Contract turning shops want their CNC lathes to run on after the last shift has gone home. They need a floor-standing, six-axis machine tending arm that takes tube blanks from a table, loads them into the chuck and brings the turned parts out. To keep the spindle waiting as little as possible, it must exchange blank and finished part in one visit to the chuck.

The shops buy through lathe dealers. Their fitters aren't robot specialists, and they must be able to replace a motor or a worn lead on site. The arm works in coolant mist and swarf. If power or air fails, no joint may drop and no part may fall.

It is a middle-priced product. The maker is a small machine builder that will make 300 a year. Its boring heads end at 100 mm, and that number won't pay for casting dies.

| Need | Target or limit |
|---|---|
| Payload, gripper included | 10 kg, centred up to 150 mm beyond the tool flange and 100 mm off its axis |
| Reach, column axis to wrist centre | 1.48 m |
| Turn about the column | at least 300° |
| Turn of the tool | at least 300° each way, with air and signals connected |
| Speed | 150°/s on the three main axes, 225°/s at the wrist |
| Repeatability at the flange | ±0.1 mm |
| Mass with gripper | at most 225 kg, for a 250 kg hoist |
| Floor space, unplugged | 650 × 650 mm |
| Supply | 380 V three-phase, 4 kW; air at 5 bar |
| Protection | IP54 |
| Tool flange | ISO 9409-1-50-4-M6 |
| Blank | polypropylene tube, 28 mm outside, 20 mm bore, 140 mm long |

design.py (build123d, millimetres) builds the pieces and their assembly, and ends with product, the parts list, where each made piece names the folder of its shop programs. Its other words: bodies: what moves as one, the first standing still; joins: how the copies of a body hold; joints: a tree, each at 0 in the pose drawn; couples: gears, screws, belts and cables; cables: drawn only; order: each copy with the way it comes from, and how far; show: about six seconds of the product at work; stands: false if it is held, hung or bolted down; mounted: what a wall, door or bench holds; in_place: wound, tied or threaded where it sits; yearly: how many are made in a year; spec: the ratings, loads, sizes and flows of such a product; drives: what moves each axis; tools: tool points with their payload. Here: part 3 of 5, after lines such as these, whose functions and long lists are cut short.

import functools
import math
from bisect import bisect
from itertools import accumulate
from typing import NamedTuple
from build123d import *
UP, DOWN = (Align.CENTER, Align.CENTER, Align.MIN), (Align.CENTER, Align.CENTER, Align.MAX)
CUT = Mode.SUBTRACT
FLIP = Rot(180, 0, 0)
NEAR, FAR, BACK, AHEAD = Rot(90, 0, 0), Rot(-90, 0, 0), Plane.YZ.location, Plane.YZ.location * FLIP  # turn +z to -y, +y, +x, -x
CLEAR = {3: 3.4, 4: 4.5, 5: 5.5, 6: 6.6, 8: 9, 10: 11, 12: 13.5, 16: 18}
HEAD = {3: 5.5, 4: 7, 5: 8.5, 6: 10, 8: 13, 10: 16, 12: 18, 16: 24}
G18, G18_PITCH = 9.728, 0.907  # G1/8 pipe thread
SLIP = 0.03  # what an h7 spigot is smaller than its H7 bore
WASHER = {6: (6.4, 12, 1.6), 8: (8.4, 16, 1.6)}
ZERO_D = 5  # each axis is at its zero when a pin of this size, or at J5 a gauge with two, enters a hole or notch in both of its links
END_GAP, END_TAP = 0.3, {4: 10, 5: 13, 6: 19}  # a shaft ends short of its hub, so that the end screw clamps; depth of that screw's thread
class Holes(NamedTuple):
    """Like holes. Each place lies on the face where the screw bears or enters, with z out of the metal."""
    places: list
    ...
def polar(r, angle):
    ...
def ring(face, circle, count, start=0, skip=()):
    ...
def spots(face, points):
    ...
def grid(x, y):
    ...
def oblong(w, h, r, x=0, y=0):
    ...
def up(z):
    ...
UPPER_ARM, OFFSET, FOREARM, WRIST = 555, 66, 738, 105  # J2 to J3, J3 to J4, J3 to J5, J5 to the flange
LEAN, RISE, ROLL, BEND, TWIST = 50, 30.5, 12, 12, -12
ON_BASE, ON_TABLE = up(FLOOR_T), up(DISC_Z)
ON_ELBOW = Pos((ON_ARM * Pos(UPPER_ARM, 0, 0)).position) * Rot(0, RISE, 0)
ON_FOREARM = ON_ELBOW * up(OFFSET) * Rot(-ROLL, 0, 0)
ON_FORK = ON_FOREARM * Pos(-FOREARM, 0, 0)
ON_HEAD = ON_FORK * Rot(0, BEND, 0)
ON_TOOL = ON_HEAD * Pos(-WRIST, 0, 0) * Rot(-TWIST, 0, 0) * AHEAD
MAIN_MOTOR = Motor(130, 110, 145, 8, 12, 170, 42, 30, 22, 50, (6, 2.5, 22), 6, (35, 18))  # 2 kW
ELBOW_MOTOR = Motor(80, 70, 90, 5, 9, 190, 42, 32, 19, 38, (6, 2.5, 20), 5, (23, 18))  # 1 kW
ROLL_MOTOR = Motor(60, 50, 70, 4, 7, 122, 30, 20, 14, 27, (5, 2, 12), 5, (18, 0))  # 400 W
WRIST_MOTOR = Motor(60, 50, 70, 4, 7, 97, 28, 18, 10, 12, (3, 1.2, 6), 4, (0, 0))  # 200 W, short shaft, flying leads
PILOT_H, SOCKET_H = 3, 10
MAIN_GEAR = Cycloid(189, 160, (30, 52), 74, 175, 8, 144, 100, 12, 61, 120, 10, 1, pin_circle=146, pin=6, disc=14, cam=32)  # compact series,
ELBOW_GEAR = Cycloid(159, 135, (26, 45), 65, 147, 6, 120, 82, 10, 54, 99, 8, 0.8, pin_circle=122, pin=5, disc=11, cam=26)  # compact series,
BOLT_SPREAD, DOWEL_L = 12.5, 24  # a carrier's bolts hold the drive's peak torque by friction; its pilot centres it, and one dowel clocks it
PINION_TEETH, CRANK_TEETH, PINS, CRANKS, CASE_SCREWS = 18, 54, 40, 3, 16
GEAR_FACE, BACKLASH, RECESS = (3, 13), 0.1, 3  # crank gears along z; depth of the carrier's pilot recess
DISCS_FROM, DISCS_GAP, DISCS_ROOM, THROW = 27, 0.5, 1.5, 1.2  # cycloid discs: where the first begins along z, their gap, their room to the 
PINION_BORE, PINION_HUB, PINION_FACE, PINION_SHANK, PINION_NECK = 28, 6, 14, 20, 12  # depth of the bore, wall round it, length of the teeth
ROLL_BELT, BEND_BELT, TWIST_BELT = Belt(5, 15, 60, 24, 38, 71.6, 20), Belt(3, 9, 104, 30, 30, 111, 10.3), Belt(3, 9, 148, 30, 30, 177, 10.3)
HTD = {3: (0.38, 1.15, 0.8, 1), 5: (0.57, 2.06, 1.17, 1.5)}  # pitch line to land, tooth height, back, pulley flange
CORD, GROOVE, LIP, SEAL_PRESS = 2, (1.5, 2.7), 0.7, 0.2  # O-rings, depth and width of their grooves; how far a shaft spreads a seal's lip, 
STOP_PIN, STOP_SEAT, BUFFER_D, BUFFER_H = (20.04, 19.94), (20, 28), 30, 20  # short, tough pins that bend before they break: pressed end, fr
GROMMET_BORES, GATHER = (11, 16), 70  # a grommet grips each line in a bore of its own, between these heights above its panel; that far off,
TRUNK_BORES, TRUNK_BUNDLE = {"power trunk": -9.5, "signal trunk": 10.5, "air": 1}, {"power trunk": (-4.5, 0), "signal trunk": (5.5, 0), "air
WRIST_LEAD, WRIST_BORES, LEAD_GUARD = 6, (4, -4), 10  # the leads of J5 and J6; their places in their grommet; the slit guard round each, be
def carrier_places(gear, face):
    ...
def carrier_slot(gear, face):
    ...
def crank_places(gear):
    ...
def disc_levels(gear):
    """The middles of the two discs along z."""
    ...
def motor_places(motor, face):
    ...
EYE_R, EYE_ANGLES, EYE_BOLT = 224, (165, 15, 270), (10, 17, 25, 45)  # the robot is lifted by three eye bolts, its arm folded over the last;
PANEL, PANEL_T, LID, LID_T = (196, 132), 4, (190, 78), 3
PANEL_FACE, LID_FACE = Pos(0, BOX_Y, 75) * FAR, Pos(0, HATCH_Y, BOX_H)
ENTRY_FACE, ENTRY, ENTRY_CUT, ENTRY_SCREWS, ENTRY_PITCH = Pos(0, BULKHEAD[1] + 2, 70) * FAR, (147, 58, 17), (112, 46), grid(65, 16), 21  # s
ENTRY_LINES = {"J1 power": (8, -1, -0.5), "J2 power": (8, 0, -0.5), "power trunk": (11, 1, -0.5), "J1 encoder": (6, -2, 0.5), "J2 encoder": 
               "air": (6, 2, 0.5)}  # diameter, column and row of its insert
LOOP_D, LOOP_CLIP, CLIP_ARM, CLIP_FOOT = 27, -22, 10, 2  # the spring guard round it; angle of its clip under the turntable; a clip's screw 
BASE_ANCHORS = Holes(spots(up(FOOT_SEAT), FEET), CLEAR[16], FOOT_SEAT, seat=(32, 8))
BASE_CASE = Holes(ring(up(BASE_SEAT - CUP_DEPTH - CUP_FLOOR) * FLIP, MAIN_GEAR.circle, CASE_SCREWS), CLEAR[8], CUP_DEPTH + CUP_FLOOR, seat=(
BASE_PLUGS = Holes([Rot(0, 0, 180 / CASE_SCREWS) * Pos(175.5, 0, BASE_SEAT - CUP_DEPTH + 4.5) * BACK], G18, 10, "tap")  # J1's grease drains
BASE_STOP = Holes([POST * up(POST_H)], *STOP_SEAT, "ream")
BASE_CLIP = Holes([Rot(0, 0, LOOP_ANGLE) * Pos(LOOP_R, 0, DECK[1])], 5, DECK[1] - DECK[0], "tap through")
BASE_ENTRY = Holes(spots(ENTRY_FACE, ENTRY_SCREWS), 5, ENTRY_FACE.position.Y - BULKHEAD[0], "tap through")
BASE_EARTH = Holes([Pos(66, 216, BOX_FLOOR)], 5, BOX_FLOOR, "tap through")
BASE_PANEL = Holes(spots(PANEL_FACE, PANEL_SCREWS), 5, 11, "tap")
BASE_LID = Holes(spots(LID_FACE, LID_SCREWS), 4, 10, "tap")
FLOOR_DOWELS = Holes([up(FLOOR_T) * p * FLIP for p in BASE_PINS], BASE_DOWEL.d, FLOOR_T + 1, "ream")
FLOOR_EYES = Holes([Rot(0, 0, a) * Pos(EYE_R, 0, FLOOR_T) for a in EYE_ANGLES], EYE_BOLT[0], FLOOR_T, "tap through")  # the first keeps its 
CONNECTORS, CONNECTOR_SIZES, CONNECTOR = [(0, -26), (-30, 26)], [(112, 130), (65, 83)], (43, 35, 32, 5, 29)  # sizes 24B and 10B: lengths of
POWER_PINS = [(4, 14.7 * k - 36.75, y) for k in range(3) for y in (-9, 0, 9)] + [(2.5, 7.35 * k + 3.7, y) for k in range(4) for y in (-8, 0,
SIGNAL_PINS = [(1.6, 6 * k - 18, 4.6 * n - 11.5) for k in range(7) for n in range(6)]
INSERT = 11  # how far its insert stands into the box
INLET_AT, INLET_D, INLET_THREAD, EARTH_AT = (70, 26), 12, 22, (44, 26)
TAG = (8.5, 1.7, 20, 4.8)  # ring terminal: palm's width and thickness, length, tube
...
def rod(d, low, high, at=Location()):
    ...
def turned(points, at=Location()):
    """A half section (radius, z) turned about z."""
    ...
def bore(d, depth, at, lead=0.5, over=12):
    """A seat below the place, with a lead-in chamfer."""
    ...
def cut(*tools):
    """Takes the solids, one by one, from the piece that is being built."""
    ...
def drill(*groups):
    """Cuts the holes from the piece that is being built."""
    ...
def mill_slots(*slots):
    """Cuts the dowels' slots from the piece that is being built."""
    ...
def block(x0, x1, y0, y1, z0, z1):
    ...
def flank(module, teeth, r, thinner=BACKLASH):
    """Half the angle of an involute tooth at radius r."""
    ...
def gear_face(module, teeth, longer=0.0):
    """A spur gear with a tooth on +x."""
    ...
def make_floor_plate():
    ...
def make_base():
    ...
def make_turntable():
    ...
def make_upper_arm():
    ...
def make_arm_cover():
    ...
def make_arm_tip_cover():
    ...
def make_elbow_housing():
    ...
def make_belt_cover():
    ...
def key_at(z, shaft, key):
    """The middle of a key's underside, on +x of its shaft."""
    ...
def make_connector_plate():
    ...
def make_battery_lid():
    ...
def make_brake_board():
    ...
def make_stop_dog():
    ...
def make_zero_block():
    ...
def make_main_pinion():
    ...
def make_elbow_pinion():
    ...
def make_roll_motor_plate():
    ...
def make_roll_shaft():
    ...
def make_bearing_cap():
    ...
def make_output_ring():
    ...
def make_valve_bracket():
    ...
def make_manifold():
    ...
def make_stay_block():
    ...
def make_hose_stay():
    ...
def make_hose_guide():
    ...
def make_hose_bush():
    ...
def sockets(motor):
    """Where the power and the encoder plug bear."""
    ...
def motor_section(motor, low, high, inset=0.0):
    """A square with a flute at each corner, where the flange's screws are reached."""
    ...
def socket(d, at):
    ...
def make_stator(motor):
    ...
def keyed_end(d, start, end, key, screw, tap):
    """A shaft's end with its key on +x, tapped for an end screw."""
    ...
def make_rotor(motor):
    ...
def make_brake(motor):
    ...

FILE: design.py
@functools.cache
def make_encoder(motor):
    with BuildPart() as cap:
        add(rod(motor.side - 3, -motor.length, motor.cap - motor.length))
        fillet(cap.edges().sort_by(Axis.Z)[0], motor.side / 20)
        add(motor_section(motor, -motor.length - 1, 0), mode=Mode.INTERSECT)
        if motor.sockets[1]:
            add(prism(oblong(30, 0.55 * motor.side, 3, motor.side / 2 - 14), 1 - motor.length, motor.cap - motor.length))  # the socket's spur
            add(socket(motor.sockets[1], sockets(motor)[1]))
        cut(rod(motor.shaft + 4, 7 - motor.length, 0))
    return cap.part


def plug_tail(d, angled):
    """Where the cable leaves a plug."""
    return Pos(d + 14, 0, d + 4) * BACK if angled else up(1.5 * d + 18)


@functools.cache
def make_plug(d, angled):
    with BuildPart() as plug:
        add(rod(d - 2, 0, 1.5 * d + 4))
        fillet(plug.edges().sort_by(Axis.Z)[-1], 3)
        Cylinder(d / 2 + 2.5, SOCKET_H + 2, align=UP)  # coupling nut
        if not angled:
            add([rod(d + 2, z, z + 2) for z in (15, 19, 23)])  # grip ribs
        add(turned([(0, -d - 14), (d / 2 - 2, -d - 14), (d / 2 - 2, -16), (d / 2, -16), (d / 2, -7), (d / 4 + 1.5, 0), (0, 0)], plug_tail(d, angled)))
        cut(rod(d, 0, SOCKET_H - 1))
    return plug.part


# ---- Bought: cycloidal reducers
def race(gear):
    """Inner and outer radius of the main bearings, and where each begins."""
    return gear.carrier / 2 - 6, gear.carrier / 2 + 4, (15, gear.length - 11)


def disc_span(gear, past):
    """From one outer face of the discs to the other, and that far past each."""
    return DISCS_FROM - past, DISCS_FROM + 2 * gear.disc + DISCS_GAP + past

def pillars(gear, wider=0.0):
    """The carrier's three pillars, which pass through the discs and take its bolts; they are as wide as the heads."""
    bolts = [(p.position.X, p.position.Y, HEAD[gear.bolt] / 2 + wider) for p in carrier_places(gear, Location())]
    return [prism(bolts[k:k + 2], -50, 90) for k in range(0, len(bolts), 2)]


@functools.cache
def make_disc(gear):
    """Its lobes roll on the case's pins; turned over, it is the second disc."""
    pins, throw, rim = gear.pin_circle / 2, THROW * gear.module, []
    for k in range(8 * (PINS - 1)):
        t = 45 * k / (PINS - 1)
        middle, swing = Vector(polar(pins, t)), Vector(polar(throw, PINS * t + 90))
        rim.append(middle - swing - (middle - swing * PINS).normalized() * (gear.pin / 2 + 0.15))
    with BuildPart() as disc:
        extrude(Face(Wire([Edge.make_three_point_arc(*(rim[(k + n) % len(rim)] for n in range(3))) for k in range(0, len(rim), 2)])), gear.disc / 2, (0, 0, 1), both=True)
        cut(rod(26, -9, 9), *pillars(gear, throw + 0.3), *(rod(gear.cam + 0.1, -9, 9, p) for p in crank_places(gear)))
    return disc.part


@functools.cache
def make_carrier(gear):
    """Its middle is open from end to end: the grease passes there from the pinion to the discs and the outlet."""
    inner, rim, tip = race(gear)[0], (gear.carrier - SLIP) / 2, gear.module * (CRANK_TEETH / 2 + 1)
    with BuildPart() as carrier:
        add(turned([(0, 0), (rim - 0.5, 0), (rim, 0.5), (rim, 14.5), (inner, 14.5), (inner, gear.length), (0, gear.length)]))
        cut(rod(gear.od, *disc_span(gear, DISCS_ROOM)).cut(*pillars(gear)), rod(26, 0, gear.length), rod(gear.carrier - 10 + 2 * GROOVE[1], 0, GROOVE[0]) - rod(gear.carrier - 10, 0, 3))
        cut(*(turned([(0, -1), (tip + 0.8, -1), (tip + 0.8, GEAR_FACE[1] + 0.5), (8.05, GEAR_FACE[1] + 0.5), (8.05, gear.length - 7.5), (0, gear.length - 7.5)], p) for p in crank_places(gear)))
        drill(Holes(carrier_places(gear, up(gear.bolt_seat)), CLEAR[gear.bolt], gear.bolt_seat, seat=(HEAD[gear.bolt] + 1, 20)))
        cut(rod(gear.dowel, -1, DOWEL_L / 2, carrier_slot(gear, Location()).place))
    return carrier.part


def case_taps(gear):
    return Holes(ring(up(gear.flange[1]), gear.circle, CASE_SCREWS), gear.screw, gear.flange[1] - gear.flange[0], "tap through")


@functools.cache
def make_case(gear):
    (_, outer, (front, back)), pins, pilot, (low, high) = race(gear), gear.pin_circle / 2, (gear.pilot - SLIP) / 2, gear.flange
    with BuildPart() as case:
        add(turned([(outer + 1, 8), (pilot, 8), (pilot, low), (gear.od / 2, low), (gear.od / 2, high), (pilot, high), (pilot, high + 4), (pilot - GROOVE[0], high + 4), (pilot - GROOVE[0], high + 4 + GROOVE[1]),
                    (pilot, high + 4 + GROOVE[1]), (pilot, gear.length - 1), (pilot - 1, gear.length), (outer, gear.length), (outer, back), (pins, back), (pins, front + 10), (outer, front + 10),
                    (outer, 14), (outer + 1, 14)]))
        add([rod(gear.pin, *disc_span(gear, DISCS_ROOM / 2), p) for p in ring(Location(), gear.pin_circle, PINS)])
        drill(case_taps(gear))
    return case.part


@functools.cache
def make_crank(gear):
    with BuildPart() as crank:
        extrude(gear_face(gear.module, CRANK_TEETH).moved(up(GEAR_FACE[0]) * Rot(0, 0, 180 / CRANK_TEETH)), GEAR_FACE[1] - GEAR_FACE[0], (0, 0, 1))
        add(rod(16, GEAR_FACE[1], gear.length - 8))
        add([rod(gear.cam, z - gear.disc / 2, z + gear.disc / 2, Pos(side * THROW * gear.module, 0)) for z, side in zip(disc_levels(gear), (1, -1))])
    return crank.part


@functools.cache
def make_ring(inside, outside, width):
    """Washers, spacers and the rings of bearings."""
    with BuildPart() as piece:
        Cylinder(outside / 2, width, align=UP)
        Hole(inside / 2)
    return piece.part


def make_main_bearing(gear):
    return make_ring(2 * race(gear)[0] + 0.1, 2 * race(gear)[1], 10)


def make_main_seal(gear):
    return make_lip_seal(gear.carrier, 2 * race(gear)[1] + 2, 6)


def make_inner_ring(size):
    return make_ring(size[0], size[0] + 0.32 * (size[1] - size[0]), size[2])


def make_outer_ring(size):
    return make_ring(size[0] + 0.32 * (size[1] - size[0]) + 0.1, size[1], size[2])


def make_roll_bearing(outer):
    """A ring of the J4 shaft's rear bearing."""
    inside, outside, width = ROLL_BEARING
    with BuildPart() as bearing:
        add((make_outer_ring if outer else make_inner_ring)(ROLL_BEARING))
        with Locations(up(width / 2)):
            Torus((inside + outside) / 4, ROLL_BALL / 2 + 0.05 * outer, mode=CUT if outer else Mode.ADD)
    return bearing.part


@functools.cache
def make_lip_seal(shaft, outside, width):
    r, rim = shaft / 2, (outside + SEAL_PRESS) / 2
    with BuildPart() as seal:
        add(turned([(r + 1, 0), (rim, 0), (rim, width), (rim - 1.2, width), (rim - 1.2, 1.2), (r + 2, 1.2), (r + 1.2, width - 1), (r - LIP, width - 1.8)]))
    return seal.part


def make_wave_washer():
    inside, outside, strip, high = WAVE
    wavy = lambda d: Edge.make_spline([(*polar(d / 2, a), (high - strip) * (1 + math.cos(math.radians(3 * a))) / 2) for a in range(0, 360, 10)], periodic=True)
    with BuildPart() as washer:
        extrude(Face.make_surface_from_curves(wavy(inside), wavy(outside)), strip, (0, 0, 1))
    return washer.part


@functools.cache
def make_o_ring(inside):
    with BuildPart() as seal:
        Torus((inside + CORD) / 2, CORD / 2)
    return seal.part


# ---- Bought: the J4 reducer and the wrist's strain wave reducers (their discs, pins and teeth aren't drawn)
ROLL_OUT_TAPS, ROLL_IN_TAPS = Holes(ring(up(ROLL_OUT[1]), *ROLL_OUT[2:]), 5, 11, "tap"), Holes(ring(up(-ROLL_IN[1]) * FLIP, *ROLL_IN[2:]), 3, 5, "tap")
ROLL_SEAL_Z = ROLL_MAINS[1] + ROLL_MAIN[2] + 1
BEND_TAPS = Holes(ring(up(BEND_FACE - HALF) * FLIP, *BEND_OUT[1:], 22.5), 4, 9, "tap")
TWIST_TAPS = Holes(ring(up(TWIST_OUT[1]), *TWIST_OUT[2:]), 4, 9, "tap")
BEND_RACE, TWIST_RACE = (BEND_OUT[0] / 2, -9.2), (TWIST_OUT[0] / 2, 25)  # crossed roller bearings: radius, z


def roller_race(r, z, play=0.0):
    """The V on which a crossed roller bearing runs."""
    return turned([(r - 0.5, z - 3.5 - play), (r + 3 + play, z), (r - 0.5, z + 3.5 + play)])


def make_roll_housing():
    (flange, thick, circle, count), (case, depth), front = ROLL_FLANGE, ROLL_BODY, ROLL_SEAL_Z + ROLL_SEAL[1]
    with BuildPart() as housing:
        add(turned([(0, -depth), (case / 2 - 0.8, -depth), ((case - SLIP) / 2, 0.8 - depth), ((case - SLIP) / 2, 0), (flange / 2, 0), (flange / 2, thick), (case / 2, thick), (case / 2, front), (0, front)]))
        cut(rod(ROLL_HOLLOW + 0.6, -depth, 0), rod(ROLL_OUT[0], ROLL_MAINS[0] - 0.5, front), rod(ROLL_SEAL[0], ROLL_SEAL_Z, front))
        cut(rod(ROLL_MAIN[1], ROLL_MAINS[0], ROLL_MAINS[0] + ROLL_MAIN[2]), rod(ROLL_MAIN[1], ROLL_MAINS[1], front))
        drill(Holes(ring(up(thick), circle, count), CLEAR[4], thick))
    return housing.part


def make_roll_output():
    with BuildPart() as output:
        add([rod(ROLL_OUT[0] - SLIP, ROLL_MAINS[1] + ROLL_MAIN[2] + 0.1, ROLL_OUT[1]), rod(ROLL_MAIN[0] - 0.1, ROLL_MAINS[0], ROLL_SEAL_Z)])
        Hole(ROLL_HOLLOW / 2 + 0.1)
        drill(ROLL_OUT_TAPS)
    return output.part


def make_roll_input():
    with BuildPart() as shaft:
        add([rod(ROLL_HOLLOW, -ROLL_IN[1], ROLL_OUT[1] - 1), rod(ROLL_IN[0], -ROLL_IN[1], -ROLL_BODY[1] - 0.4)])
        Hole(TUBE_BORE / 2)
        cut(bore(TUBE_END, TUBE_FLANGE[2] + 0.5, up(-ROLL_IN[1]) * FLIP))
        drill(ROLL_IN_TAPS)
    return shaft.part


def make_bend_housing():
    (flange, thick, circle, count), case, depth = BEND_FLANGE, (BEND_BODY - SLIP) / 2, HALF - FORK_GAP
    with BuildPart() as housing:
        add(turned([(6.5, -5), (BEND_OUT[0] / 2 + 0.3, -5), (BEND_OUT[0] / 2 + 0.3, -depth), (case, -depth), (case, 0), (flange / 2, 0), (flange / 2, thick), (18, thick), (18, 2), (6.5, 2)]))
        cut(roller_race(*BEND_RACE, 0.1))
        drill(Holes(ring(up(thick), circle, count), CLEAR[4], thick))
    return housing.part


def make_bend_output():
    with BuildPart() as output:
        add([rod(BEND_OUT[0] - SLIP, BEND_FACE - HALF, -5.3), roller_race(*BEND_RACE)])
        cut(rod(30.6, -12.5, 0))
        drill(BEND_TAPS, BEND_PINS)
    return output.part


def make_bend_input():
    with BuildPart() as shaft:
        add([rod(30, -12, -5.5), rod(CROSS_COLLAR, -5.5, PILOT_H), rod(16, 2.1, PILOT_H)])
        add(keyed_end(CROSS_D, PILOT_H, WRIST_MOTOR.out, WRIST_MOTOR.key, 4, END_TAP[4]))
    return shaft.part


def make_twist_housing():
    (case, length, circle, count), (pilot, deep) = TWIST_CASE, TWIST_PILOT
    with BuildPart() as housing:
        add(turned([(6.5, -deep), ((pilot - SLIP) / 2, -deep), ((pilot - SLIP) / 2, 0), (case / 2, 0), (case / 2, 15), (case / 2 - 0.5, 15.5), (case / 2, 16), (case / 2, length - 0.5), (case / 2 - 0.5, length),
                    (TWIST_OUT[0] / 2 + 0.3, length), (TWIST_OUT[0] / 2 + 0.3, 7.9), (6.5, 7.9)]))
        cut(roller_race(*TWIST_RACE, 0.1), rod(ZERO_D, length - 5, length, J6_ZERO))
        drill(Holes(ring(up(length), circle, count, 22.5), CLEAR[3], length))
    return housing.part


def make_twist_output():
    with BuildPart() as output:
        add([rod(TWIST_OUT[0] - SLIP, 8.4, TWIST_OUT[1]), roller_race(*TWIST_RACE)])
        cut(rod(36.6, 0, 18.1))
        drill(TWIST_TAPS, TWIST_PINS)
    return output.part


def make_twist_input():
    """z is counted from the apex of the mitre gears."""
    with BuildPart() as shaft:
        add([rod(36, 8 - NOSE_X, 18 - NOSE_X), rod(CROSS_COLLAR, MITRE_BACK, 8 - NOSE_X)])
        add(keyed_end(CROSS_D, -MITRE_BACK, -MITRE_FRONT - END_GAP, KEY, 4, END_TAP[4]).moved(FLIP))
    return shaft.part


# ---- Bought: mitre gears, pulleys and belts
def keyway(d, key):
    return block(0, d / 2 + key[1] + 0.2, -key[0] / 2, key[0] / 2, -50, 50)


@functools.cache
def make_mitre_gear():
    """The apex of its cone is the origin."""
    pitch, slant = MITRE_MODULE * MITRE_TEETH / 2, math.sqrt(2)
    cone = pitch * slant

    def flank_point(rise, side, k, z):  # rise: modules above the pitch cone
        turn = 360 * k / MITRE_TEETH + side * slant * flank(MITRE_MODULE, MITRE_TEETH * slant, cone + rise * MITRE_MODULE, 2 * BACKLASH)
        return (*polar(z * math.tan(math.pi / 4 + math.atan(rise * MITRE_MODULE / cone)), turn), z)

    rises = (-1.2, -0.4, 0.3, 1)
    teeth = Solid.make_loft([Wire.make_polygon([flank_point(r, side, k, z) for k in range(MITRE_TEETH) for side in (-1, 1) for r in rises[::-side]]) for z in (MITRE_FRONT - 1, pitch + 2)], True)
    with BuildPart() as gear:
        add(teeth & turned([(0, MITRE_FRONT), (MITRE_FRONT + 0.5, MITRE_FRONT), (MITRE_FRONT + 1.3, MITRE_FRONT - 0.8), (pitch + 4, pitch - 4), (pitch - 1.5, pitch + 1.5), (0, pitch + 1.5)]))
        add([rod(19, pitch + 1.5, MITRE_BACK - 1), rod(CROSS_COLLAR, MITRE_BACK - 1, MITRE_BACK)])
        cut(rod(CROSS_D, 0, 30), keyway(CROSS_D, KEY))
    return gear.part


def belt_tooth(belt, wider=0.0):
    """A tooth's outline: along the belt, and inward from the pitch line."""
    land, high = HTD[belt.pitch][:2]
    half = [(0.34 * belt.pitch + wider, land), (0.27 * belt.pitch + wider, land + 0.6 * high + wider), (0.12 * belt.pitch + wider, land + high + wider)]
    return [*((-u, h) for u, h in half), *half[::-1]]


def pulley(belt, teeth, hub, length, flanged, phase=0.0):
    """The blank with its grooves. Only a motor's has flanges, so that the belt slides onto the driven one from the side; z is counted from the belt's middle, and the hub ends at -length."""
    r, (land, _, _, flange), half = teeth * belt.pitch / math.tau, HTD[belt.pitch], belt.width / 2 + 0.3
    rim = [(*polar(r - h, 360 * (k + phase + u / belt.pitch) / teeth), -half) for k in range(teeth) for u, h in belt_tooth(belt, 0.08)]
    with BuildPart() as piece:
        extrude(Face(Wire.make_polygon(rim)), 2 * half, (0, 0, 1))
        add(rod(hub, -length, -half))
        if flanged:
            add([rod(2 * r + 4, half, half + flange), rod(2 * r + 4, -half - flange, -half)])
    return piece.part


@functools.cache
def make_motor_pulley(belt, motor, washer, flanged=True):
    with BuildPart() as piece:
        add(pulley(belt, belt.driver, motor.shaft + 2.8, belt.level - PILOT_H, flanged))
        cut(rod(motor.shaft, -50, 50), keyway(motor.shaft, motor.key), rod(washer + 1, motor.out + END_GAP - belt.level, 50))
    return piece.part


def make_hollow_pulley():
    """Its slit collar carries the torque; the set screw clocks it on the shaft's flat."""
    low, high = CLAMP_Z
    with BuildPart() as piece:
        add(pulley(ROLL_BELT, ROLL_BELT.driven, PULLEY_NOSE, ROLL_BELT.level + WAVE[3], False, 0.5))
        add([rod(PULLEY_HUB, ROLL_CAP[2] + 1.5 - ROLL_BELT.level, 0), rod(CLAMP_D, 0, high)])
        cut(rod(TUBE_END, -50, 50), block(-6, CLAMP_D, -CLAMP_D, CLAMP_D, low - CLAMP_SLIT, low), block(0, CLAMP_D, -CLAMP_SLIT / 2, CLAMP_SLIT / 2, low - 1, high))
        drill(PULLEY_TAP, CLAMP_TAP, Holes([CLAMP_AT * up(CLAMP_SEAT)], CLEAR[4], CLAMP_SEAT, "blind", (7.5, 14)))
    return piece.part


@functools.cache
def make_belt(belt):
    """The motor's pulley is at the origin, and the driven one on +x."""
    r1, r2 = (n * belt.pitch / math.tau for n in (belt.driver, belt.driven))
    lean = math.asin((r1 - r2) / belt.span)
    wrap, run = r1 * (math.pi / 2 + lean), belt.span * math.cos(lean)

    def point(s, h):  # s along the pitch line from behind the motor's pulley, h inward
        if s < 0 or s > belt.teeth * belt.pitch / 2:
            x, y = point(-s if s < 0 else belt.teeth * belt.pitch - s, h)
            return x, -y
        if s < wrap:
            return -(r1 - h) * math.cos(s / r1), (r1 - h) * math.sin(s / r1)
        if s < wrap + run:
            return (r1 - h) * math.sin(lean) + (s - wrap) * math.cos(lean), (r1 - h) * math.cos(lean) - (s - wrap) * math.sin(lean)
        turn = math.pi / 2 - lean - (s - wrap - run) / r2
        return belt.span + (r2 - h) * math.cos(turn), (r2 - h) * math.sin(turn)

    inside = Wire.make_polygon([(*point(k * belt.pitch + u, h), 0) for k in range(belt.teeth) for u, h in belt_tooth(belt)])
    with BuildPart() as piece:
        extrude(Face(outline([(0, 0, r1), (belt.span, 0, r2)], -HTD[belt.pitch][2]), [inside]), belt.width / 2, (0, 0, 1), both=True)
    return piece.part


# ---- Bought: gripper, air parts and electrics
GRIPPER_TAPS = [Holes(spots(FLIP, GRIPPER_SCREWS), 5, 9, "tap"), Holes(GRIPPER_PORTS, 5, 5, "tap")]
JAW_TAPS = Holes([Pos(JAW_X + JAW[0], y, z) * BACK for y, z in JAW_SCREWS], 5, JAW[0], "tap through")
VALVE_TAPS = Holes([Pos(0, y, VALVE[2]) for y in VALVE_PORTS], 5, 5, "tap")
CHECK_L = 26


def make_gripper_body():
    (length, width, high), end = GRIPPER, JAW_X + JAW[0] + STROKE
    with BuildPart() as gripper:
        add(prism(oblong(length, width, 2), 0, high))
        cut(block(-end, end, -16.05, 16.05, high - 10.05, high - 4.95), *(block(JAW_X - RESERVE, end, -JAW[1] / 2 - 0.05, JAW[1] / 2 + 0.05, high - 6, high).moved(turn) for turn in (Location(), ABOUT)))
        cut(*(block(-length, length, s * width / 2 - 2, s * width / 2 + 2, 27, 31) for s in (-1, 1)))  # slots for the jaw switch
        cut(rod(4.1, high - 17, high - 9))  # the pinion's bearing
        add(block(-10, 14, width / 2 - 2, width / 2 + 3, 27, 31))  # the switch
        mill_slots(GRIPPER_SLOT)
        drill(*GRIPPER_TAPS, GRIPPER_DOWEL)
    return gripper.part


def make_gripper_jaw():
    high, back = GRIPPER[2], JAW_X + JAW[0]
    with BuildPart() as jaw:
        add(block(JAW_X, back, -JAW[1] / 2, JAW[1] / 2, high - 5, high + JAW[2]))
        add([block(JAW_X, back, -16, 16, high - 10, high - 5), block(2 * RESERVE - JAW_X, JAW_X, JAW_PINION + 0.3, 11, high - 10, high - 5)])  # slide and rack
        drill(JAW_TAPS, Holes([p * FLIP for p in FINGER_PINS.places], FINGER_PINS.d, 5, "ream"))
    return jaw.part


def make_gripper_pinion():
    with BuildPart() as piece:
        add([rod(2 * JAW_PINION, GRIPPER[2] - 9.8, GRIPPER[2] - 5.2), rod(4, GRIPPER[2] - 16.8, GRIPPER[2] - 9.8)])
    return piece.part


def make_valve():
    (width, length, high) = VALVE
    with BuildPart() as valve:
        Box(*VALVE, align=UP)
        add(prism(oblong(width - 1, 28, 2, 0, length / 2 + 13), 2, high + 6))  # coil
        drill(VALVE_TAPS, Holes(spots(up(high), VALVE_BOLTS), CLEAR[3], high), Holes(spots(FLIP, [(0, y) for y in GALLERIES]), 4, 12, "blind"), Holes(VALVE_TAPS.places, 3, high - 12, "blind"))
        cut(*(rod(6, a - 2.5, b + 2.5, up(12) * FAR) for a, b in ((GALLERIES[0], VALVE_PORTS[0]), (GALLERIES[1], VALVE_PORTS[1]))))  # the spool at rest: one port vents, the other is fed
    return valve.part


def hexagon(across, low, high):
    return Solid.extrude(Face(Wire.make_polygon([(*polar(across / math.sqrt(3), 60 * k), low) for k in range(6)])), (0, 0, high - low))


@functools.cache
def make_fitting(thread, length, tube, inside=0):
    """A push-in fitting; with inside, a bulkhead union."""
    with BuildPart() as fitting:
        add([rod(thread, -length, 0), hexagon(max(tube + 6, math.ceil(thread) + 3), 0, 6), rod(tube + 5, 6, 14), rod(tube + 2, 14, 15.5), rod(tube + 5, 15.5, 17)])
        cut(rod(tube, 4, 17), rod(tube if inside else min(tube - 1.5, thread - 2.5), -length, 4))
    return fitting.part


def make_silencer():
    with BuildPart() as silencer:
        add([rod(G18, -6, 0), hexagon(12, 0, 4), turned([(0, 4), (5, 4), (3.5, 18), (0, 18)])])
    return silencer.part


def make_breather():
    with BuildPart() as breather:
        add([rod(G18, -6, 0), hexagon(13, 0, 5), rod(13, 5, 14)])
        chamfer(breather.edges().sort_by(Axis.Z)[-1], 1)
    return breather.part


def make_check_valve():
    """Keeps the air in the grippers when the supply fails; its poppet isn't drawn."""
    with BuildPart() as valve:
        add([rod(G18, -6, 0), hexagon(13, 0, 14), rod(11, 14, CHECK_L - 3), rod(8, CHECK_L - 3, CHECK_L - 1.5), rod(11, CHECK_L - 1.5, CHECK_L)])
        cut(rod(6, CHECK_L - 13, CHECK_L), rod(4.5, -6, CHECK_L))
    return valve.part


def make_connector(size, pins):
    (length, span), (width, opening, across, flange, high) = size, CONNECTOR
    with BuildPart() as connector:
        add([prism(oblong(span + 10, width, 4), 0, flange), prism(oblong(span - 10, width, 4), flange, high), prism(oblong(length - 2, opening - 2, 3), -INSERT - PANEL_T, 0)])
        cut(prism(oblong(length, opening, 2), high - 10, high))
        add([rod(d, high - 10, high - 2, Pos(x, y)) for d, x, y in pins])
        drill(Holes(spots(up(flange), grid(span / 2, across / 2)), CLEAR[4], flange))
    return connector.part


def entry_port(line):
    return Pos(*(ENTRY_PITCH * k for k in ENTRY_LINES[line][1:]))


def make_entry_frame():
    """Closes round the finished harness; a slit rubber insert seals and grips each line."""
    with BuildPart() as frame:
        add(prism(oblong(*ENTRY[:2], 4), 0, ENTRY[2]))
        cut(*(rod(d, 0, ENTRY[2], entry_port(line)) for line, (d, _, _) in ENTRY_LINES.items()))
        drill(Holes(spots(up(ENTRY[2]), ENTRY_SCREWS), CLEAR[5], ENTRY[2]))
    return frame.part


CELLS = [Pos(-CELL[1] / 2, y, 2 + CELL[0] / 2) * BACK for y in (-7.8, 7.8)]


def make_cell_holder():
    with BuildPart() as holder:
        Box(*PACK, align=UP)
        add(prism(oblong(2 * PACK_SCREWS[1][0] + 8, 10, 3), 0, 3))
        cut(*(rod(CELL[0], 0, CELL[1], p) for p in CELLS))
        with Locations(*PACK_SCREWS):
            Hole(CLEAR[3] / 2)
    return holder.part


def make_cell():
    with BuildPart() as cell:
        Cylinder(CELL[0] / 2, CELL[1], align=UP)
    return cell.part


@functools.cache
def make_grommet(hole, panel, lines):
    """Each line (diameter, place along x) is pressed through a slit, which isn't drawn, into a bore of its own; z = 0 is the panel's inner face."""
    r, (low, high) = hole / 2, (panel + z for z in GROMMET_BORES)
    with BuildPart() as grommet:
        add(turned([(r - 3, -2), (r, -2), (r + 1.2, 0), (r, 0), (r, panel), (r + 3, panel), (r + 3, panel + 2), (r, panel + 3), (r - 1, high), (0, high), (0, low), (r - 3, low)]))
        cut(*(rod(d, low, high, Pos(x, 0, 0)) for d, x in lines))
    return grommet.part


def clip_eye(d):
    """The middle of a P-clip's loop, with z along what it holds."""
    return Pos(d / 2 + CLIP_ARM, 0, d / 2 + CLIP_FOOT) * FAR


@functools.cache
def make_p_clip(d, nut=0):
    with BuildPart() as clip:
        add([block(-6, d / 2 + CLIP_ARM, -6, 6, 0, CLIP_FOOT), rod(d + 2 * CLIP_FOOT, -6, 6, clip_eye(d)), rod(9, 0, CLIP_FOOT + nut)])
        cut(rod(d, -7, 7, clip_eye(d)), rod(5 if nut else 5.3, -1, CLIP_FOOT + nut))
    return clip.part


@functools.cache
def make_cable_tie():
    """Lashes the hose to its stay, so that no pull reaches the valves' tubes."""
    loop, top = [(0, 0, STAY_D / 2), (0, GUIDE_UP, HOSE_D / 2)], GUIDE_UP + HOSE_D / 2
    with BuildPart() as tie:
        add([prism(loop, 0, TIE_W, inset=-TIE_T), block(-3, 3, top - 1, top + 6, 0, TIE_W)])
        cut(prism(loop, 0, TIE_W))
    return tie.part


def make_buffer():
    with BuildPart() as buffer:
        Cylinder(BUFFER_D / 2, BUFFER_H, align=UP)
        Hole(STOP_SEAT[0] / 2)
    return buffer.part


@functools.cache
def make_earth_tag():
    width, thick, length, tube = TAG
    with BuildPart() as tag:
        add([prism([(0, 0, width / 2), (9, 0, tube / 2)], 0, thick), rod(tube, 8, length - width / 2, up(tube / 2) * BACK)])
        Hole(2.65)
    return tag.part


# ---- Bought: screws
@functools.cache
def make_screw(d, length, head=None, high=None):
    """A socket cap screw; with another head, a screw plug."""
    head, high = head or HEAD[d], high or d
    with BuildPart() as screw:
        add(turned([(0, -length), (0.4 * d, -length), (d / 2, 0.1 * d - length), (d / 2, 0), (head / 2, 0), (head / 2, 0.9 * high), (head / 2 - 0.1 * high, high), (0, high)]))
        cut(hexagon(0.75 * d if d in HEAD else 5, 0.45 * high, high))
    return screw.part


@functools.cache
def make_button_screw(length):
    with BuildPart() as screw:
        add(turned([(0, -length), (1.6, -length), (2, 0.4 - length), (2, 0), (3.8, 0), (3.8, 0.4), (3, 1.4), (1.6, 2.2), (0, 2.2)]))
        cut(hexagon(2.5, 0.9, 3))
    return screw.part


@functools.cache
def make_set_screw(d, length):
    with BuildPart() as screw:
        Cylinder(d / 2, length, align=DOWN)
        cut(hexagon(d / 2, -d / 2, 0))
    return screw.part


@functools.cache
def make_serrated_washer():
    inside, outside, thick, teeth = SERRATED
    with BuildPart() as washer:
        Cylinder(outside / 2, thick, align=UP)
        Hole(inside / 2)
        with PolarLocations(outside / 2, teeth):
            Box(2.4, 0.6, thick, align=UP, mode=CUT)
    return washer.part


def make_eye_bolt():
    d, length, inside, outside = EYE_BOLT
    with BuildPart() as bolt:
        add(turned([(0, -length), (0.4 * d, -length), (d / 2, 0.1 * d - length), (d / 2, 0), (inside / 2, 0), (inside / 2, 3.5), (2.8, 8), (0, 8)]))
        with Locations(up(outside / 2) * NEAR):
            Torus((outside + inside) / 4, (outside - inside) / 4)
    return bolt.part


@functools.cache
def make_nut(d, across, high, collar=0):
    with BuildPart() as nut:
        add([hexagon(across, 0, high), rod(across - 1, 0, high + collar)])
        Hole(d / 2)
    return nut.part


@functools.cache
def make_dowel(d, length):
    with BuildPart() as dowel:
        Cylinder(d / 2, length, align=UP)
        chamfer(dowel.edges().filter_by(GeomType.CIRCLE), 0.5)
    return dowel.part


# ---- Where the drives and fittings stand
M1, M2, M3, M4, M5, M6 = ON_TABLE * J1_MOTOR, ON_TABLE * J2_MOTOR, ON_ELBOW * J3_MOTOR, ON_ELBOW * J4_MOTOR, ON_FORK * J5_MOTOR, ON_FORK * J6_MOTOR
G1, G2, G3, G4, G5, G6 = ON_TABLE * J1_GEAR, ON_TABLE * J2_GEAR, ON_ELBOW * J3_GEAR, ON_ELBOW * J4_GEAR, ON_FORK * J5_GEAR, ON_HEAD * J6_GEAR
CASES = [G1, ARM_AT * up(-MAIN_GEAR.flange[1]), ARM_AT * Pos(UPPER_ARM, 0, -ELBOW_GEAR.flange[1])]
CYCLOIDS = [("J1", MAIN_GEAR, G1, "turntable", "base"), ("J2", MAIN_GEAR, G2, "turntable", "upper arm"), ("J3", ELBOW_GEAR, G3, "elbow", "upper arm")]  # the carrier's link, the case's
CRANK_TURNS = [90 + PINS * turn for turn in (0, LEAN - 180, LEAN - 90 - RISE)]  # as the cases stand against their carriers
R1, R2, R3 = (motor * Rot(0, 0, -turn * CRANK_TEETH / PINION_TEETH % 360) for motor, turn in zip((M1, M2, M3), CRANK_TURNS))
ON_PANEL, ON_LID, ON_CASE, ON_TUBE, ON_RING = ON_BASE * PANEL_FACE, ON_BASE * LID_FACE, ON_ELBOW * CASE_FACE, ON_ELBOW * TUBE_AT, ON_FOREARM * RING_AT
ON_ARM_COVER, ON_CROSS, ON_TWIST = ARM_AT * up(ARM_RIM), ON_HEAD * NEAR, ON_HEAD * AHEAD * Rot(0, 0, 180 / MITRE_TEETH)
ON_COVERS, ON_FAIRINGS = [ON_FORK * face for face in FOREARM_SIDES], [ON_FOREARM * face for face in FOREARM_SIDES]
ON_VALVES = [ON_ELBOW * MANIFOLD_AT * Pos(x, 0, MANIFOLD[2]) for x in VALVE_X]
ON_GRIPS = [ON_TOOL * grip for grip in GRIPS]
ON_JAWS = [grip * turn * Pos(opening, 0, 0) for grip, opening in zip(ON_GRIPS, OPENING) for turn in (Location(), ABOUT)]
JAWS = ["upper jaw", "upper counter jaw", "lower jaw", "lower counter jaw"]

ON_HOLLOW_PULLEY = ON_TUBE * up(TUBE_BACK + ROLL_BELT.level)
ON_HOSE_CLIP = ON_COVERS[1] * Pos(*COVER_SCREWS[0], COVER_SEAT + CLIP_SPACER[2]) * Rot(0, 0, 135)
ON_TOOL_CLIP = ON_TOOL * ADAPTER_CLIP.places[0]
ON_LOOP_CLIPS = [ON_BASE * BASE_CLIP.places[0], ON_TABLE * TABLE_CLIP.places[0]]
ON_STUD = ON_PANEL * Pos(*EARTH_AT) * FLIP
EARTHS = [ON_STUD, ON_BASE * BASE_EARTH.places[0], ARM_AT * ARM_EARTH.places[0]]
ON_EARTHS = [at * up(SERRATED[2]) for at in EARTHS]
TAGS = [ON_EARTHS[0] * Rot(0, 0, 135), ON_EARTHS[0] * up(TAG[1]) * Rot(0, 0, 195), ON_EARTHS[1] * Rot(0, 0, 115), ON_EARTHS[2]]
ON_ARM_GROMMETS = [at * Rot(0, 0, -90) for at in spots(ON_ARM_COVER, ARM_WAYS)]
ON_LEAD_GROMMET = ON_CASE * CASE_WAY.places[0] * up(-CASE_WALL)
TRUNK_GROMMET, LEAD_GROMMET = tuple((ENTRY_LINES[line][0], x) for line, x in TRUNK_BORES.items()), tuple((WRIST_LEAD, x) for x in WRIST_BORES)
ON_CABLE_CLIP = ON_ELBOW * Pos(*VALVE_SCREWS[2], DECK_Z) * Rot(0, 0, -90)
PLUGS = {"J1 power": ("Power plug", M1 * sockets(MAIN_MOTOR)[0]), "J2 power": ("Power plug", M2 * sockets(MAIN_MOTOR)[0]), "J4": ("Straight plug", M4 * sockets(ROLL_MOTOR)[0]),
         "J1 encoder": ("Angled plug", M1 * sockets(MAIN_MOTOR)[1] * Rot(0, 0, 50)), "J2 encoder": ("Angled plug", M2 * sockets(MAIN_MOTOR)[1] * Rot(0, 0, 140)),
         "J3 power": ("Angled power plug", M3 * sockets(ELBOW_MOTOR)[0] * ABOUT), "J3 encoder": ("Angled plug", M3 * sockets(ELBOW_MOTOR)[1] * Rot(0, 0, -90))}
PLUG_SIZES = {"Power plug": (MAIN_MOTOR.sockets[0], False), "Angled power plug": (ELBOW_MOTOR.sockets[0], True), "Straight plug": (18, False), "Angled plug": (18, True)}


def on(frame, holes, lift=0):
    return [frame * p * up(lift) for p in getattr(holes, "places", holes)]


def behind(frame, motor):
    return motor_places(motor, frame * up(-motor.flange) * FLIP)


# Standard parts by their job: the piece, the body that carries it, its places
FITTED = {
    "floor dowels": ("Dowel 8x24", "base", on(Location(), FLOOR_DOWELS, -14)),
    "eye bolt": ("Eye bolt", "base", on(Location(), FLOOR_EYES)[:1]),
    "foot washers": ("Washer M16", "base", on(ON_BASE, BASE_ANCHORS)),
    "foot screws": ("Screw M16x40", "base", on(ON_BASE, BASE_ANCHORS, 3)),
    "J1 case screws": ("Screw M8x50", "base", on(ON_BASE, BASE_CASE)),
    "J1 drain plug": ("Taper plug", "base", on(ON_BASE, BASE_PLUGS)),
    "lower loop clip": ("Deck clip", "base", ON_LOOP_CLIPS[:1]),
    "lower loop screw": ("Screw M5x12", "base", on(ON_BASE, BASE_CLIP, CLIP_FOOT)),
    "entry screws": ("Screw M5x25", "base", on(ON_BASE, BASE_ENTRY, ENTRY[2])),
    "connector screws": ("Screw M4x10", "base", on(ON_PANEL, PANEL_TAPS, CONNECTOR[3])),
    "earth stud": ("Screw M5x20", "base", on(ON_PANEL, PANEL_EARTH, 1)),
    "earth washer": ("Washer M5", "base", on(ON_PANEL, PANEL_EARTH)),
    **{f"serrated washer {k}": ("Serrated washer", link, [at]) for k, (link, at) in enumerate(zip(("base", "base", "upper arm"), EARTHS), 1)},
    **{f"earth tag {k}": ("Earth tag", "base", [at]) for k, at in enumerate(TAGS[:3], 1)},
    "earth nut": ("Lock nut M5", "base", [ON_EARTHS[0] * up(2 * TAG[1])]),
    "base earth screw": ("Screw M5x10", "base", [ON_EARTHS[1] * up(TAG[1])]),
    "plate screws": ("Screw M5x12", "base", on(ON_BASE, BASE_PANEL, PANEL_T)),
    "standoffs": ("Standoff", "base", [p * FLIP for p in on(ON_LID, LID_STANDOFFS)]),
    "board screws": ("Screw M3x6", "base", spots(ON_LID * BOARD_AT * up(BOARD[2]), BOARD_SCREWS)),
    "cells": ("Lithium cell", "base", on(ON_LID * PACK_AT, CELLS)),
    "holder screws": ("Screw M3x6", "base", spots(ON_LID * PACK_AT * up(3), PACK_SCREWS)),
    "lid screws": ("Screw M4x10", "base", on(ON_BASE, BASE_LID, LID_T)),
    "dog washers": ("Washer M10", "turntable", on(ON_TABLE, TABLE_DOG)),
    "dog screws": ("Screw M10x40", "turntable", on(ON_TABLE, TABLE_DOG, 2)),
    "zero block screws": ("Screw M4x12", "turntable", on(ON_TABLE * ZERO_AT, ZERO_HOLES)),
    "upper loop clip": ("Loop clip", "turntable", ON_LOOP_CLIPS[1:]),
    "upper loop screw": ("Screw M5x20", "turntable", [ON_LOOP_CLIPS[1] * up(-TABLE_CLIP.depth) * FLIP]),
    "J1 fill plug": ("Taper plug", "turntable", on(ON_TABLE, TABLE_FILL)),
    "J2 fill plug": ("Taper plug", "turntable", on(ON_TABLE, TABLE_PORT)),
    "J3 fill plug": ("Taper plug", "elbow", on(ON_ELBOW, ELBOW_FILL)),
    "turntable grommet": ("Wall grommet", "turntable", [ON_TABLE * WALL_GROMMET]),
    "J2 case washers": ("Washer M8", "upper arm", on(ARM_AT, ARM_CASES[0])),
    "J2 case screws": ("Screw M8x50", "upper arm", on(ARM_AT, ARM_CASES[0], WASHER[8][2])),
    "J3 case washers": ("Washer M6", "upper arm", on(ARM_AT, ARM_CASES[1])),
    "J3 case screws": ("Screw M6x45", "upper arm", on(ARM_AT, ARM_CASES[1], WASHER[6][2])),
    "arm grease plugs": ("Grease plug", "upper arm", on(ARM_AT, ARM_PLUGS)),
    "blanking screw": ("Screw M8x10", "upper arm", on(ARM_AT, ARM_BLANK, 0.1)),
    "arm clips": ("Cable clip", "upper arm", [p * Rot(0, 0, 90) for p in on(ARM_AT, ARM_CLIPS)]),
    "arm earth tag": ("Earth tag", "upper arm", TAGS[3:]),
    "arm earth washer": ("Washer M5", "upper arm", [ON_EARTHS[2] * up(TAG[1])]),
    "arm earth screw": ("Screw M5x16", "upper arm", [ON_EARTHS[2] * up(TAG[1] + 1)]),
    "arm clip screws": ("Screw M5x10", "upper arm", on(ARM_AT, ARM_CLIPS, CLIP_FOOT)),
    "arm grommets": ("Harness grommet", "upper arm", ON_ARM_GROMMETS),
    "arm cover screws": ("Button screw M4x10", "upper arm", on(ARM_AT, ARM_COVER, ARM_COVER_T)),
    "J4 housing screws": ("Screw M4x16", "elbow", on(ON_ELBOW, ELBOW_ROLL, ROLL_FLANGE[1])),
    "J4 bearings": ("Roll reducer bearing", "elbow", [G4 * up(z) for z in ROLL_MAINS]),
    "J4 lip seal": ("Roll reducer seal", "elbow", [G4 * up(ROLL_SEAL_Z + ROLL_SEAL[1]) * FLIP]),
    "J4 wave washer": ("Wave washer", "elbow", [ON_ELBOW * ROLL_BACK * up(-WAVE[3])]),
    "J4 cap screws": ("Button screw M4x10", "elbow", on(ON_ELBOW, ELBOW_CAP, ROLL_CAP[2])),
    "J4 shaft screws": ("Screw M3x10", "J4 shaft", on(ON_TUBE, TUBE_HOLES)),
    "J4 set screw": ("Set screw M4x6", "J4 shaft", on(ON_HOLLOW_PULLEY, PULLEY_TAP, 6 + TUBE_END / 2 - TUBE_FLAT - PULLEY_HUB / 2)),
    "J4 clamp screw": ("Screw M4x16", "J4 shaft", [ON_HOLLOW_PULLEY * CLAMP_AT * up(CLAMP_SEAT)]),
    "J4 motor screws": ("Screw M4x12", "elbow", behind(M4, ROLL_MOTOR)),
    "J4 plate screws": ("Screw M4x12", "elbow", on(ON_ELBOW, ELBOW_SLOTS, PLATE_T)),
    "J4 end washer": ("Large washer M5", "J4 rotor", [M4 * up(ROLL_MOTOR.out + END_GAP)]),
    "J4 end screw": ("Screw M5x12", "J4 rotor", [M4 * up(ROLL_MOTOR.out + END_GAP + 1.2)]),
    "belt cover screws": ("Screw M5x55", "elbow", on(ON_CASE, CASE_HOLES)),
    "breather": ("Breather", "elbow", on(ON_CASE, CASE_VENT)),
    "cover blanks": ("Blanking screw", "elbow", on(ON_CASE, CASE_BLANKS)),
    "cable clip": ("Cable clip", "elbow", [ON_CABLE_CLIP]),
    "bracket screws": ("Screw M5x12", "elbow", [p for k, p in enumerate(on(ON_ELBOW, ELBOW_VALVES, BRACKET_T)) if k != 2]),
    "clip screw": ("Screw M5x12", "elbow", [ON_CABLE_CLIP * up(CLIP_FOOT)]),
    "tongue clips": ("Cable clip", "elbow", on(ON_ELBOW, TONGUE_CLIPS)),
    "tongue clip screws": ("Screw M5x10", "elbow", on(ON_ELBOW, TONGUE_CLIPS, CLIP_FOOT)),
    "deck couplings": ("Lead coupling", "elbow", [ON_ELBOW * Pos(p) * BACK for p in DECK_COUPLINGS]),
    "manifold screws": ("Screw M4x30", "elbow", on(ON_ELBOW * MANIFOLD_AT, MANIFOLD_HOLES)),
    "valves": ("Solenoid valve", "elbow", ON_VALVES),
    "valve screws": ("Screw M3x35", "elbow", on(ON_ELBOW * MANIFOLD_AT, MANIFOLD_TAPS, VALVE[2])),
    "valve fittings": ("Push-in fitting M5", "elbow", [p for valve in ON_VALVES for p in on(valve, VALVE_TAPS)]),
    "supply fitting": ("Check valve", "elbow", on(ON_ELBOW * MANIFOLD_AT, MANIFOLD_PORTS)[1:2]),
    "silencers": ("Silencer", "elbow", on(ON_ELBOW * MANIFOLD_AT, MANIFOLD_PORTS)[::2]),
    "manifold plug": ("Taper plug", "elbow", on(ON_ELBOW * MANIFOLD_AT, MANIFOLD_SPARE, 1)),
    "stay screws": ("Screw M5x40", "elbow", on(ON_ELBOW * STAY_AT, STAY_HOLES)),
    "stay nuts": ("Lock nut M5", "elbow", spots(ON_ELBOW * STAY_AT * up(-BRACKET_T) * FLIP, STAY_SCREWS)),
    "stay set screws": ("Screw M5x12", "elbow", on(ON_ELBOW * STAY_AT, STAY_TAPS, 12 + STAY_D / 2 - STAY_TAPS.depth)),
    "guide set screw": ("Screw M5x10", "elbow", on(ON_ELBOW * GUIDE_AT, GUIDE_TAP, 10 + STAY_D / 2 - GUIDE_TAP.depth)),
    "hose ties": ("Cable tie", "elbow", [ON_ELBOW * GUIDE_AT * up(z) for z in TIES]),
    "ring screws": ("Screw M5x20", "forearm", on(ON_RING, RING_HOLES)),
    "forearm screws": ("Screw M5x20", "forearm", on(ON_FOREARM, FOREARM_FLANGE)),
    "fork dowels": ("Dowel 5x14", "forearm", on(ON_FORK, FORK_DOWELS, -6)),
    "fork screws": ("Screw M6x25", "forearm", on(ON_FOREARM, FOREARM_NOSE)),
    "couplings": ("Lead coupling", "forearm", [ON_FOREARM * Pos(p) * BACK for p in COUPLINGS]),
    "near fairing screws": ("Screw M3x8", "forearm", on(ON_FOREARM, FOREARM_FAIRINGS[0], 2)),
    "far fairing screws": ("Screw M3x8", "forearm", on(ON_FOREARM, FOREARM_FAIRINGS[1], 2)),
    "J5 housing screws": ("Button screw M4x12", "forearm", on(ON_FORK, FORK_BEND, BEND_FLANGE[1])),
    "J5 keepers": ("Large washer M4", "forearm", on(ON_FORK, FORK_KEEPERS)),
    "J5 keeper screws": ("Button screw M4x10", "forearm", on(ON_FORK, FORK_KEEPERS, 1)),
    "near cover screws": ("Screw M4x16", "forearm", on(ON_COVERS[0], COVER_HOLES)),
    "far cover screws": ("Screw M4x16", "forearm", on(ON_COVERS[1], COVER_HOLES)[1:]),
    "hose clip screw": ("Screw M4x30", "forearm", [ON_HOSE_CLIP * up(CLIP_FOOT)]),
    "head screws": ("Screw M4x75", "head", on(ON_CROSS, TRUNNION_HOLES)),
    "head plugs": ("Set screw M6x6", "head", on(ON_HEAD, HEAD_PORTS, -0.5)),
    "head dowel": ("Dowel 5x14", "head", on(ON_HEAD, [HEAD_SLOT.place * FLIP], -BEND_PINS.depth)),
    "cross seal": ("Cross seal", "head", [ON_CROSS * up(CROSS_SEAL_Z + CROSS_SEAL[2]) * FLIP]),
    **{f"{size.lower()} {part} ring": (f"{size} bearing {part} ring", link, [ON_CROSS * up(z)]) for size, z in zip(("Cross", "Pulley"), CROSS_SEATS) for part, link in (("inner", "cross shaft"), ("outer", "head"))},
    "cross keys": ("Key", "cross shaft", [ON_CROSS * key_at(z, CROSS_D, KEY) for z in CROSS_KEYS]),
    "J6 housing screws": ("Screw M3x40", "head", on(ON_HEAD, HEAD_TWIST, TWIST_CASE[1])),
    "flange screws": ("Screw M4x12", "flange", on(ON_TOOL, FLANGE_SCREWS)),
    "flange pin": ("Dowel 5x14", "flange", on(ON_TOOL, [FLANGE_SLOT.place * FLIP], -TWIST_PINS.depth)),
    "flange dowel": ("Dowel 6x14", "flange", on(ON_TOOL, FLANGE_DOWEL, -7)),
    "tool clip": ("Tool clip", "flange", [ON_TOOL_CLIP]),
    "tool clip screw": ("Screw M5x12", "flange", [ON_TOOL_CLIP * up(CLIP_FOOT)]),
    "adapter screws": ("Screw M6x20", "flange", on(ON_TOOL, FLANGE_TAPS, ADAPTER[2]))}
for (axis, gear, at, carrier, link), case, turn, motor, drive in zip(CYCLOIDS, CASES, CRANK_TURNS, (MAIN_MOTOR, MAIN_MOTOR, ELBOW_MOTOR), (M1, M2, M3)):
    size, main = "Main" if gear == MAIN_GEAR else "Elbow", gear == MAIN_GEAR
    FITTED |= {
        f"{axis} bearings": (f"{size} reducer bearing", link, [case * up(z) for z in race(gear)[2]]),
        f"{axis} lip seal": (f"{size} reducer seal", link, [case * up(8)]),
        f"{axis} case O-ring": (f"O-ring {gear.pilot - 3}", link, [case * up(gear.flange[1] + 4 + GROOVE[1] / 2)]),
        f"{axis} carrier O-ring": (f"O-ring {gear.carrier - 10}", carrier, [at * up(GROOVE[0] / 2)]),
        f"{axis} motor O-ring": (f"O-ring {motor.pilot + 2}", carrier, [drive * up(-GROOVE[0] / 2)]),
        f"{axis} dowel": (f"Dowel {gear.dowel}x{DOWEL_L}", carrier, [carrier_slot(gear, at).place * up(-DOWEL_L / 2)]),
        f"{axis} carrier screws": ("Screw M12x80" if main else "Screw M10x75", carrier, carrier_places(gear, at * up(gear.bolt_seat))),
        f"{axis} motor screws": ("Screw M8x25" if main else "Screw M5x20", carrier, behind(drive, motor)),
        f"{axis} end screw": ("Screw M6x70" if main else "Screw M5x110", f"{axis} rotor", [at * up(PINION_FACE)]),
        **{f"{axis} crank {k}": (f"{size} reducer crank", f"{axis} crank {k}", [at * p * Rot(0, 0, turn % 360)]) for k, p in enumerate(crank_places(gear), 1)},
        **{f"{axis} disc {k + 1}": (f"{size} reducer disc", f"{axis} disc {k + 1}", [at * Pos(*polar(THROW * gear.module, turn + 180 * k), z) * Rot(180 * k, 0, 0)]) for k, z in enumerate(disc_levels(gear))}}
for axis, link, frame, seat in (("J1", "base", ON_BASE, BASE_STOP), ("J2", "turntable", ON_TABLE, TABLE_STOP), ("J3", "elbow", ON_ELBOW, ELBOW_STOP)):
    FITTED |= {f"{axis} stop pin": ("Stop pin", link, on(frame, seat, -seat.depth)), f"{axis} buffer": ("Stop buffer", link, on(frame, seat))}
for axis, drive, slots in (("J5", M5, FORK_SLOTS[1]), ("J6", M6, FORK_SLOTS[0])):
    FITTED |= {f"{axis} motor screws": ("Screw M4x12", "forearm", behind(drive, WRIST_MOTOR)), f"{axis} plate screws": ("Button screw M4x10", "forearm", on(ON_FORK, slots, PLATE_T))}
HUBS = {"J5 motor pulley": ("J5 rotor", M5), "J6 motor pulley": ("J6 rotor", M6), "J5 input pulley": ("J5 input", G5), "cross pulley": ("cross shaft", ON_CROSS * up(HALF)),
        "cross gear": ("cross shaft", ON_CROSS), "J6 gear": ("J6 input", ON_TWIST)}  # keyed, and held by an end screw
for hub, (shaft, at) in HUBS.items():
    tip = at * (up(MITRE_FRONT) * FLIP if "gear" in hub else up(WRIST_MOTOR.out + END_GAP))
    FITTED |= {hub: ("Mitre gear", shaft, [at]) if "gear" in hub else ("Wrist pulley" if "motor" in hub else "Plain pulley", shaft, [at * up(BEND_BELT.level)]),
               f"{hub} washer": ("Large washer M4", shaft, [tip]), f"{hub} screw": ("Button screw M4x10", shaft, [tip * up(1)])}
for plug, (kind, at) in PLUGS.items():
    FITTED[f"{plug} plug"] = (kind, "turntable" if plug < "J3" else "elbow", [at])

for side, grip, turn in zip(("upper", "lower"), ON_GRIPS, (ABOUT, Location())):
    FITTED |= {
        f"{side} branch": ("Gripper branch", "flange", [ON_TOOL * turn * BRANCH_AT]),
        f"{side} foot dowels": ("Dowel 5x14", "flange", on(ON_TOOL * turn * BRANCH_AT, BRANCH_FOOT_PINS, 1 - BRANCH_PINS.depth)),
        f"{side} gripper dowels": ("Dowel 5x14", "flange", on(ON_TOOL * turn * BRANCH_AT, BRANCH_PINS, 1 - BRANCH_PINS.depth)),
        f"{side} foot screws": ("Screw M6x25", "flange", on(ON_TOOL * turn * BRANCH_AT, BRANCH_TAPS, ADAPTER[2])),
        f"{side} gripper": ("Gripper body", "flange", [grip]),
        f"{side} pinion": ("Gripper pinion", f"{side} pinion", [grip]),
        f"{side} gripper screws": ("Screw M5x20", "flange", on(grip, BRANCH_HOLES)),
        f"{side} fittings": ("Push-in fitting M5", "flange", on(grip, GRIPPER_PORTS))}
for jaw, at in zip(JAWS, ON_JAWS):
    FITTED |= {jaw: ("Gripper jaw", jaw, [at]), f"{jaw} finger": ("Finger", jaw, [at]), f"{jaw} pad": ("Finger pad", jaw, [at]), f"{jaw} dowels": ("Dowel 3x8", jaw, on(at, FINGER_PINS, 1 - FINGER_PINS.depth)),
               f"{jaw} finger screws": ("Screw M5x16", jaw, on(at, FINGER_HOLES)), f"{jaw} pad screws": ("Screw M4x10", jaw, on(at, PAD_HOLES))}


def placed(piece):
    return [p for name, _, places in FITTED.values() if name == piece for p in places]


def copies(*jobs):
    """The names of the copies that do these jobs."""
    names = []
    for job in jobs:
        piece, _, places = FITTED[job]
        before = sum(len(FITTED[other][2]) for other in list(FITTED)[:list(FITTED).index(job)] if FITTED[other][0] == piece)
        names += [f"{piece}-{before + k + 1}" for k in range(len(places))]
    return names


if __name__ == "__main__":
    assembly = Compound(children=[
        Location() * make_floor_plate(),  # Floor plate-1
        ON_BASE * make_base(),  # Base-1
        ON_PANEL * make_connector_plate(),  # Connector plate-1
        ON_PANEL * Pos(*CONNECTORS[0], PANEL_T) * make_connector(CONNECTOR_SIZES[0], POWER_PINS),  # Heavy-duty connector-1
        ON_PANEL * Pos(*CONNECTORS[1], PANEL_T) * make_connector(CONNECTOR_SIZES[1], SIGNAL_PINS),  # Signal connector-1
        ON_BASE * ENTRY_FACE * make_entry_frame(),  # Entry frame-1
        ON_PANEL * Pos(*INLET_AT, PANEL_T) * make_fitting(INLET_D, INLET_THREAD, 6, 1),  # Air inlet-1
        ON_PANEL * Pos(*INLET_AT) * FLIP * make_nut(INLET_D, 18, 6),  # Inlet nut-1
        ON_LID * make_battery_lid(),  # Battery lid-1
        ON_LID * BOARD_AT * make_brake_board(),  # Brake board-1
        ON_LID * PACK_AT * make_cell_holder(),  # Cell holder-1
        ON_TABLE * make_turntable(),  # Turntable-1
        ON_TABLE * DOG_AT * up(DOG_SUNK) * make_stop_dog(),  # Stop dog-1
        ON_TABLE * ZERO_AT * make_zero_block(),  # Zero block-1
        *[p * make_stator(MAIN_MOTOR) for p in (M1, M2)],  # Main motor stator
        *[p * make_rotor(MAIN_MOTOR) for p in (R1, R2)],  # Main motor rotor
        *[p * make_brake(MAIN_MOTOR) for p in (M1, M2)],  # Main motor brake
        *[p * make_encoder(MAIN_MOTOR) for p in (M1, M2)],  # Main motor encoder
        *[p * make_main_pinion() for p in (R1, R2)],  # Main pinion
        *[p * make_carrier(MAIN_GEAR) for p in (G1, G2)],  # Main reducer carrier
        *[p * make_case(MAIN_GEAR) for p in CASES[:2]],  # Main reducer case
        *[p * make_crank(MAIN_GEAR) for p in placed("Main reducer crank")],  # Main reducer crank
        *[p * make_disc(MAIN_GEAR) for p in placed("Main reducer disc")],  # Main reducer disc
        *[p * make_main_bearing(MAIN_GEAR) for p in placed("Main reducer bearing")],  # Main reducer bearing
        *[p * make_main_seal(MAIN_GEAR) for p in placed("Main reducer seal")],  # Main reducer seal
        ARM_AT * make_upper_arm(),  # Upper arm-1
        ON_ARM_COVER * make_arm_cover(),  # Arm cover-1
        ON_ARM_COVER * make_arm_tip_cover(),  # Arm tip cover-1
        ON_ELBOW * make_elbow_housing(),  # Elbow housing-1
        M3 * make_stator(ELBOW_MOTOR),  # Elbow motor stator-1
        R3 * make_rotor(ELBOW_MOTOR),  # Elbow motor rotor-1
        M3 * make_brake(ELBOW_MOTOR),  # Elbow motor brake-1
        M3 * make_encoder(ELBOW_MOTOR),  # Elbow motor encoder-1
        R3 * make_elbow_pinion(),  # Elbow pinion-1
        G3 * make_carrier(ELBOW_GEAR),  # Elbow reducer carrier-1
        CASES[2] * make_case(ELBOW_GEAR),  # Elbow reducer case-1
        *[p * make_crank(ELBOW_GEAR) for p in placed("Elbow reducer crank")],  # Elbow reducer crank
        *[p * make_disc(ELBOW_GEAR) for p in placed("Elbow reducer disc")],  # Elbow reducer disc
        *[p * make_main_bearing(ELBOW_GEAR) for p in placed("Elbow reducer bearing")],  # Elbow reducer bearing
        *[p * make_main_seal(ELBOW_GEAR) for p in placed("Elbow reducer seal")],  # Elbow reducer seal
        M4 * make_stator(ROLL_MOTOR),  # Roll motor stator-1
        M4 * make_rotor(ROLL_MOTOR),  # Roll motor rotor-1
        M4 * make_brake(ROLL_MOTOR),  # Roll motor brake-1
        M4 * make_encoder(ROLL_MOTOR),  # Roll motor encoder-1
        M4 * make_roll_motor_plate(),  # Roll motor plate-1
        M4 * up(ROLL_BELT.level) * make_motor_pulley(ROLL_BELT, ROLL_MOTOR, 20),  # Roll pulley-1
        M4 * up(ROLL_BELT.level) * Rot(0, 0, 90) * make_belt(ROLL_BELT),  # Roll belt-1
        ON_HOLLOW_PULLEY * make_hollow_pulley(),  # Hollow pulley-1
        ON_TUBE * make_roll_shaft(),  # Roll shaft-1
        ON_TUBE * up(TUBE_SHOULDER) * make_roll_bearing(False),  # Roll bearing inner ring-1
        ON_TUBE * up(TUBE_SHOULDER) * make_roll_bearing(True),  # Roll bearing outer ring-1
        *[p * make_wave_washer() for p in placed("Wave washer")],  # Wave washer
        ON_ELBOW * ROLL_BACK * make_bearing_cap(),  # Bearing cap-1
        G4 * make_roll_housing(),  # Roll reducer housing-1
        G4 * make_roll_input(),  # Roll reducer input-1
        ON_RING * up(-ROLL_OUT[1]) * make_roll_output(),  # Roll reducer output-1
        *[p * make_ring(*ROLL_MAIN) for p in placed("Roll reducer bearing")],  # Roll reducer bearing
        *[p * make_lip_seal(ROLL_OUT[0], *ROLL_SEAL) for p in placed("Roll reducer seal")],  # Roll reducer seal
        ON_CASE * make_belt_cover(),  # Belt cover-1
        ON_CASE * BUSH_AT * make_ring(*SLEEVE_BUSH),  # Sleeve bush-1
        ON_LEAD_GROMMET * make_grommet(CASE_WAY.d, CASE_WALL, LEAD_GROMMET),  # Wrist lead grommet-1
        ON_ELBOW * make_valve_bracket(),  # Valve bracket-1
        ON_ELBOW * MANIFOLD_AT * make_manifold(),  # Manifold-1
        ON_ELBOW * STAY_AT * make_stay_block(),  # Stay block-1
        ON_ELBOW * Pos(STAY_START) * make_hose_stay(),  # Hose stay-1
        ON_ELBOW * GUIDE_AT * make_hose_guide(),  # Hose guide-1
        ON_ELBOW * GUIDE_AT * Pos(0, GUIDE_UP, 0) * make_hose_bush(),  # Hose bush-1
        ON_RING * make_output_ring(),  # Output ring-1
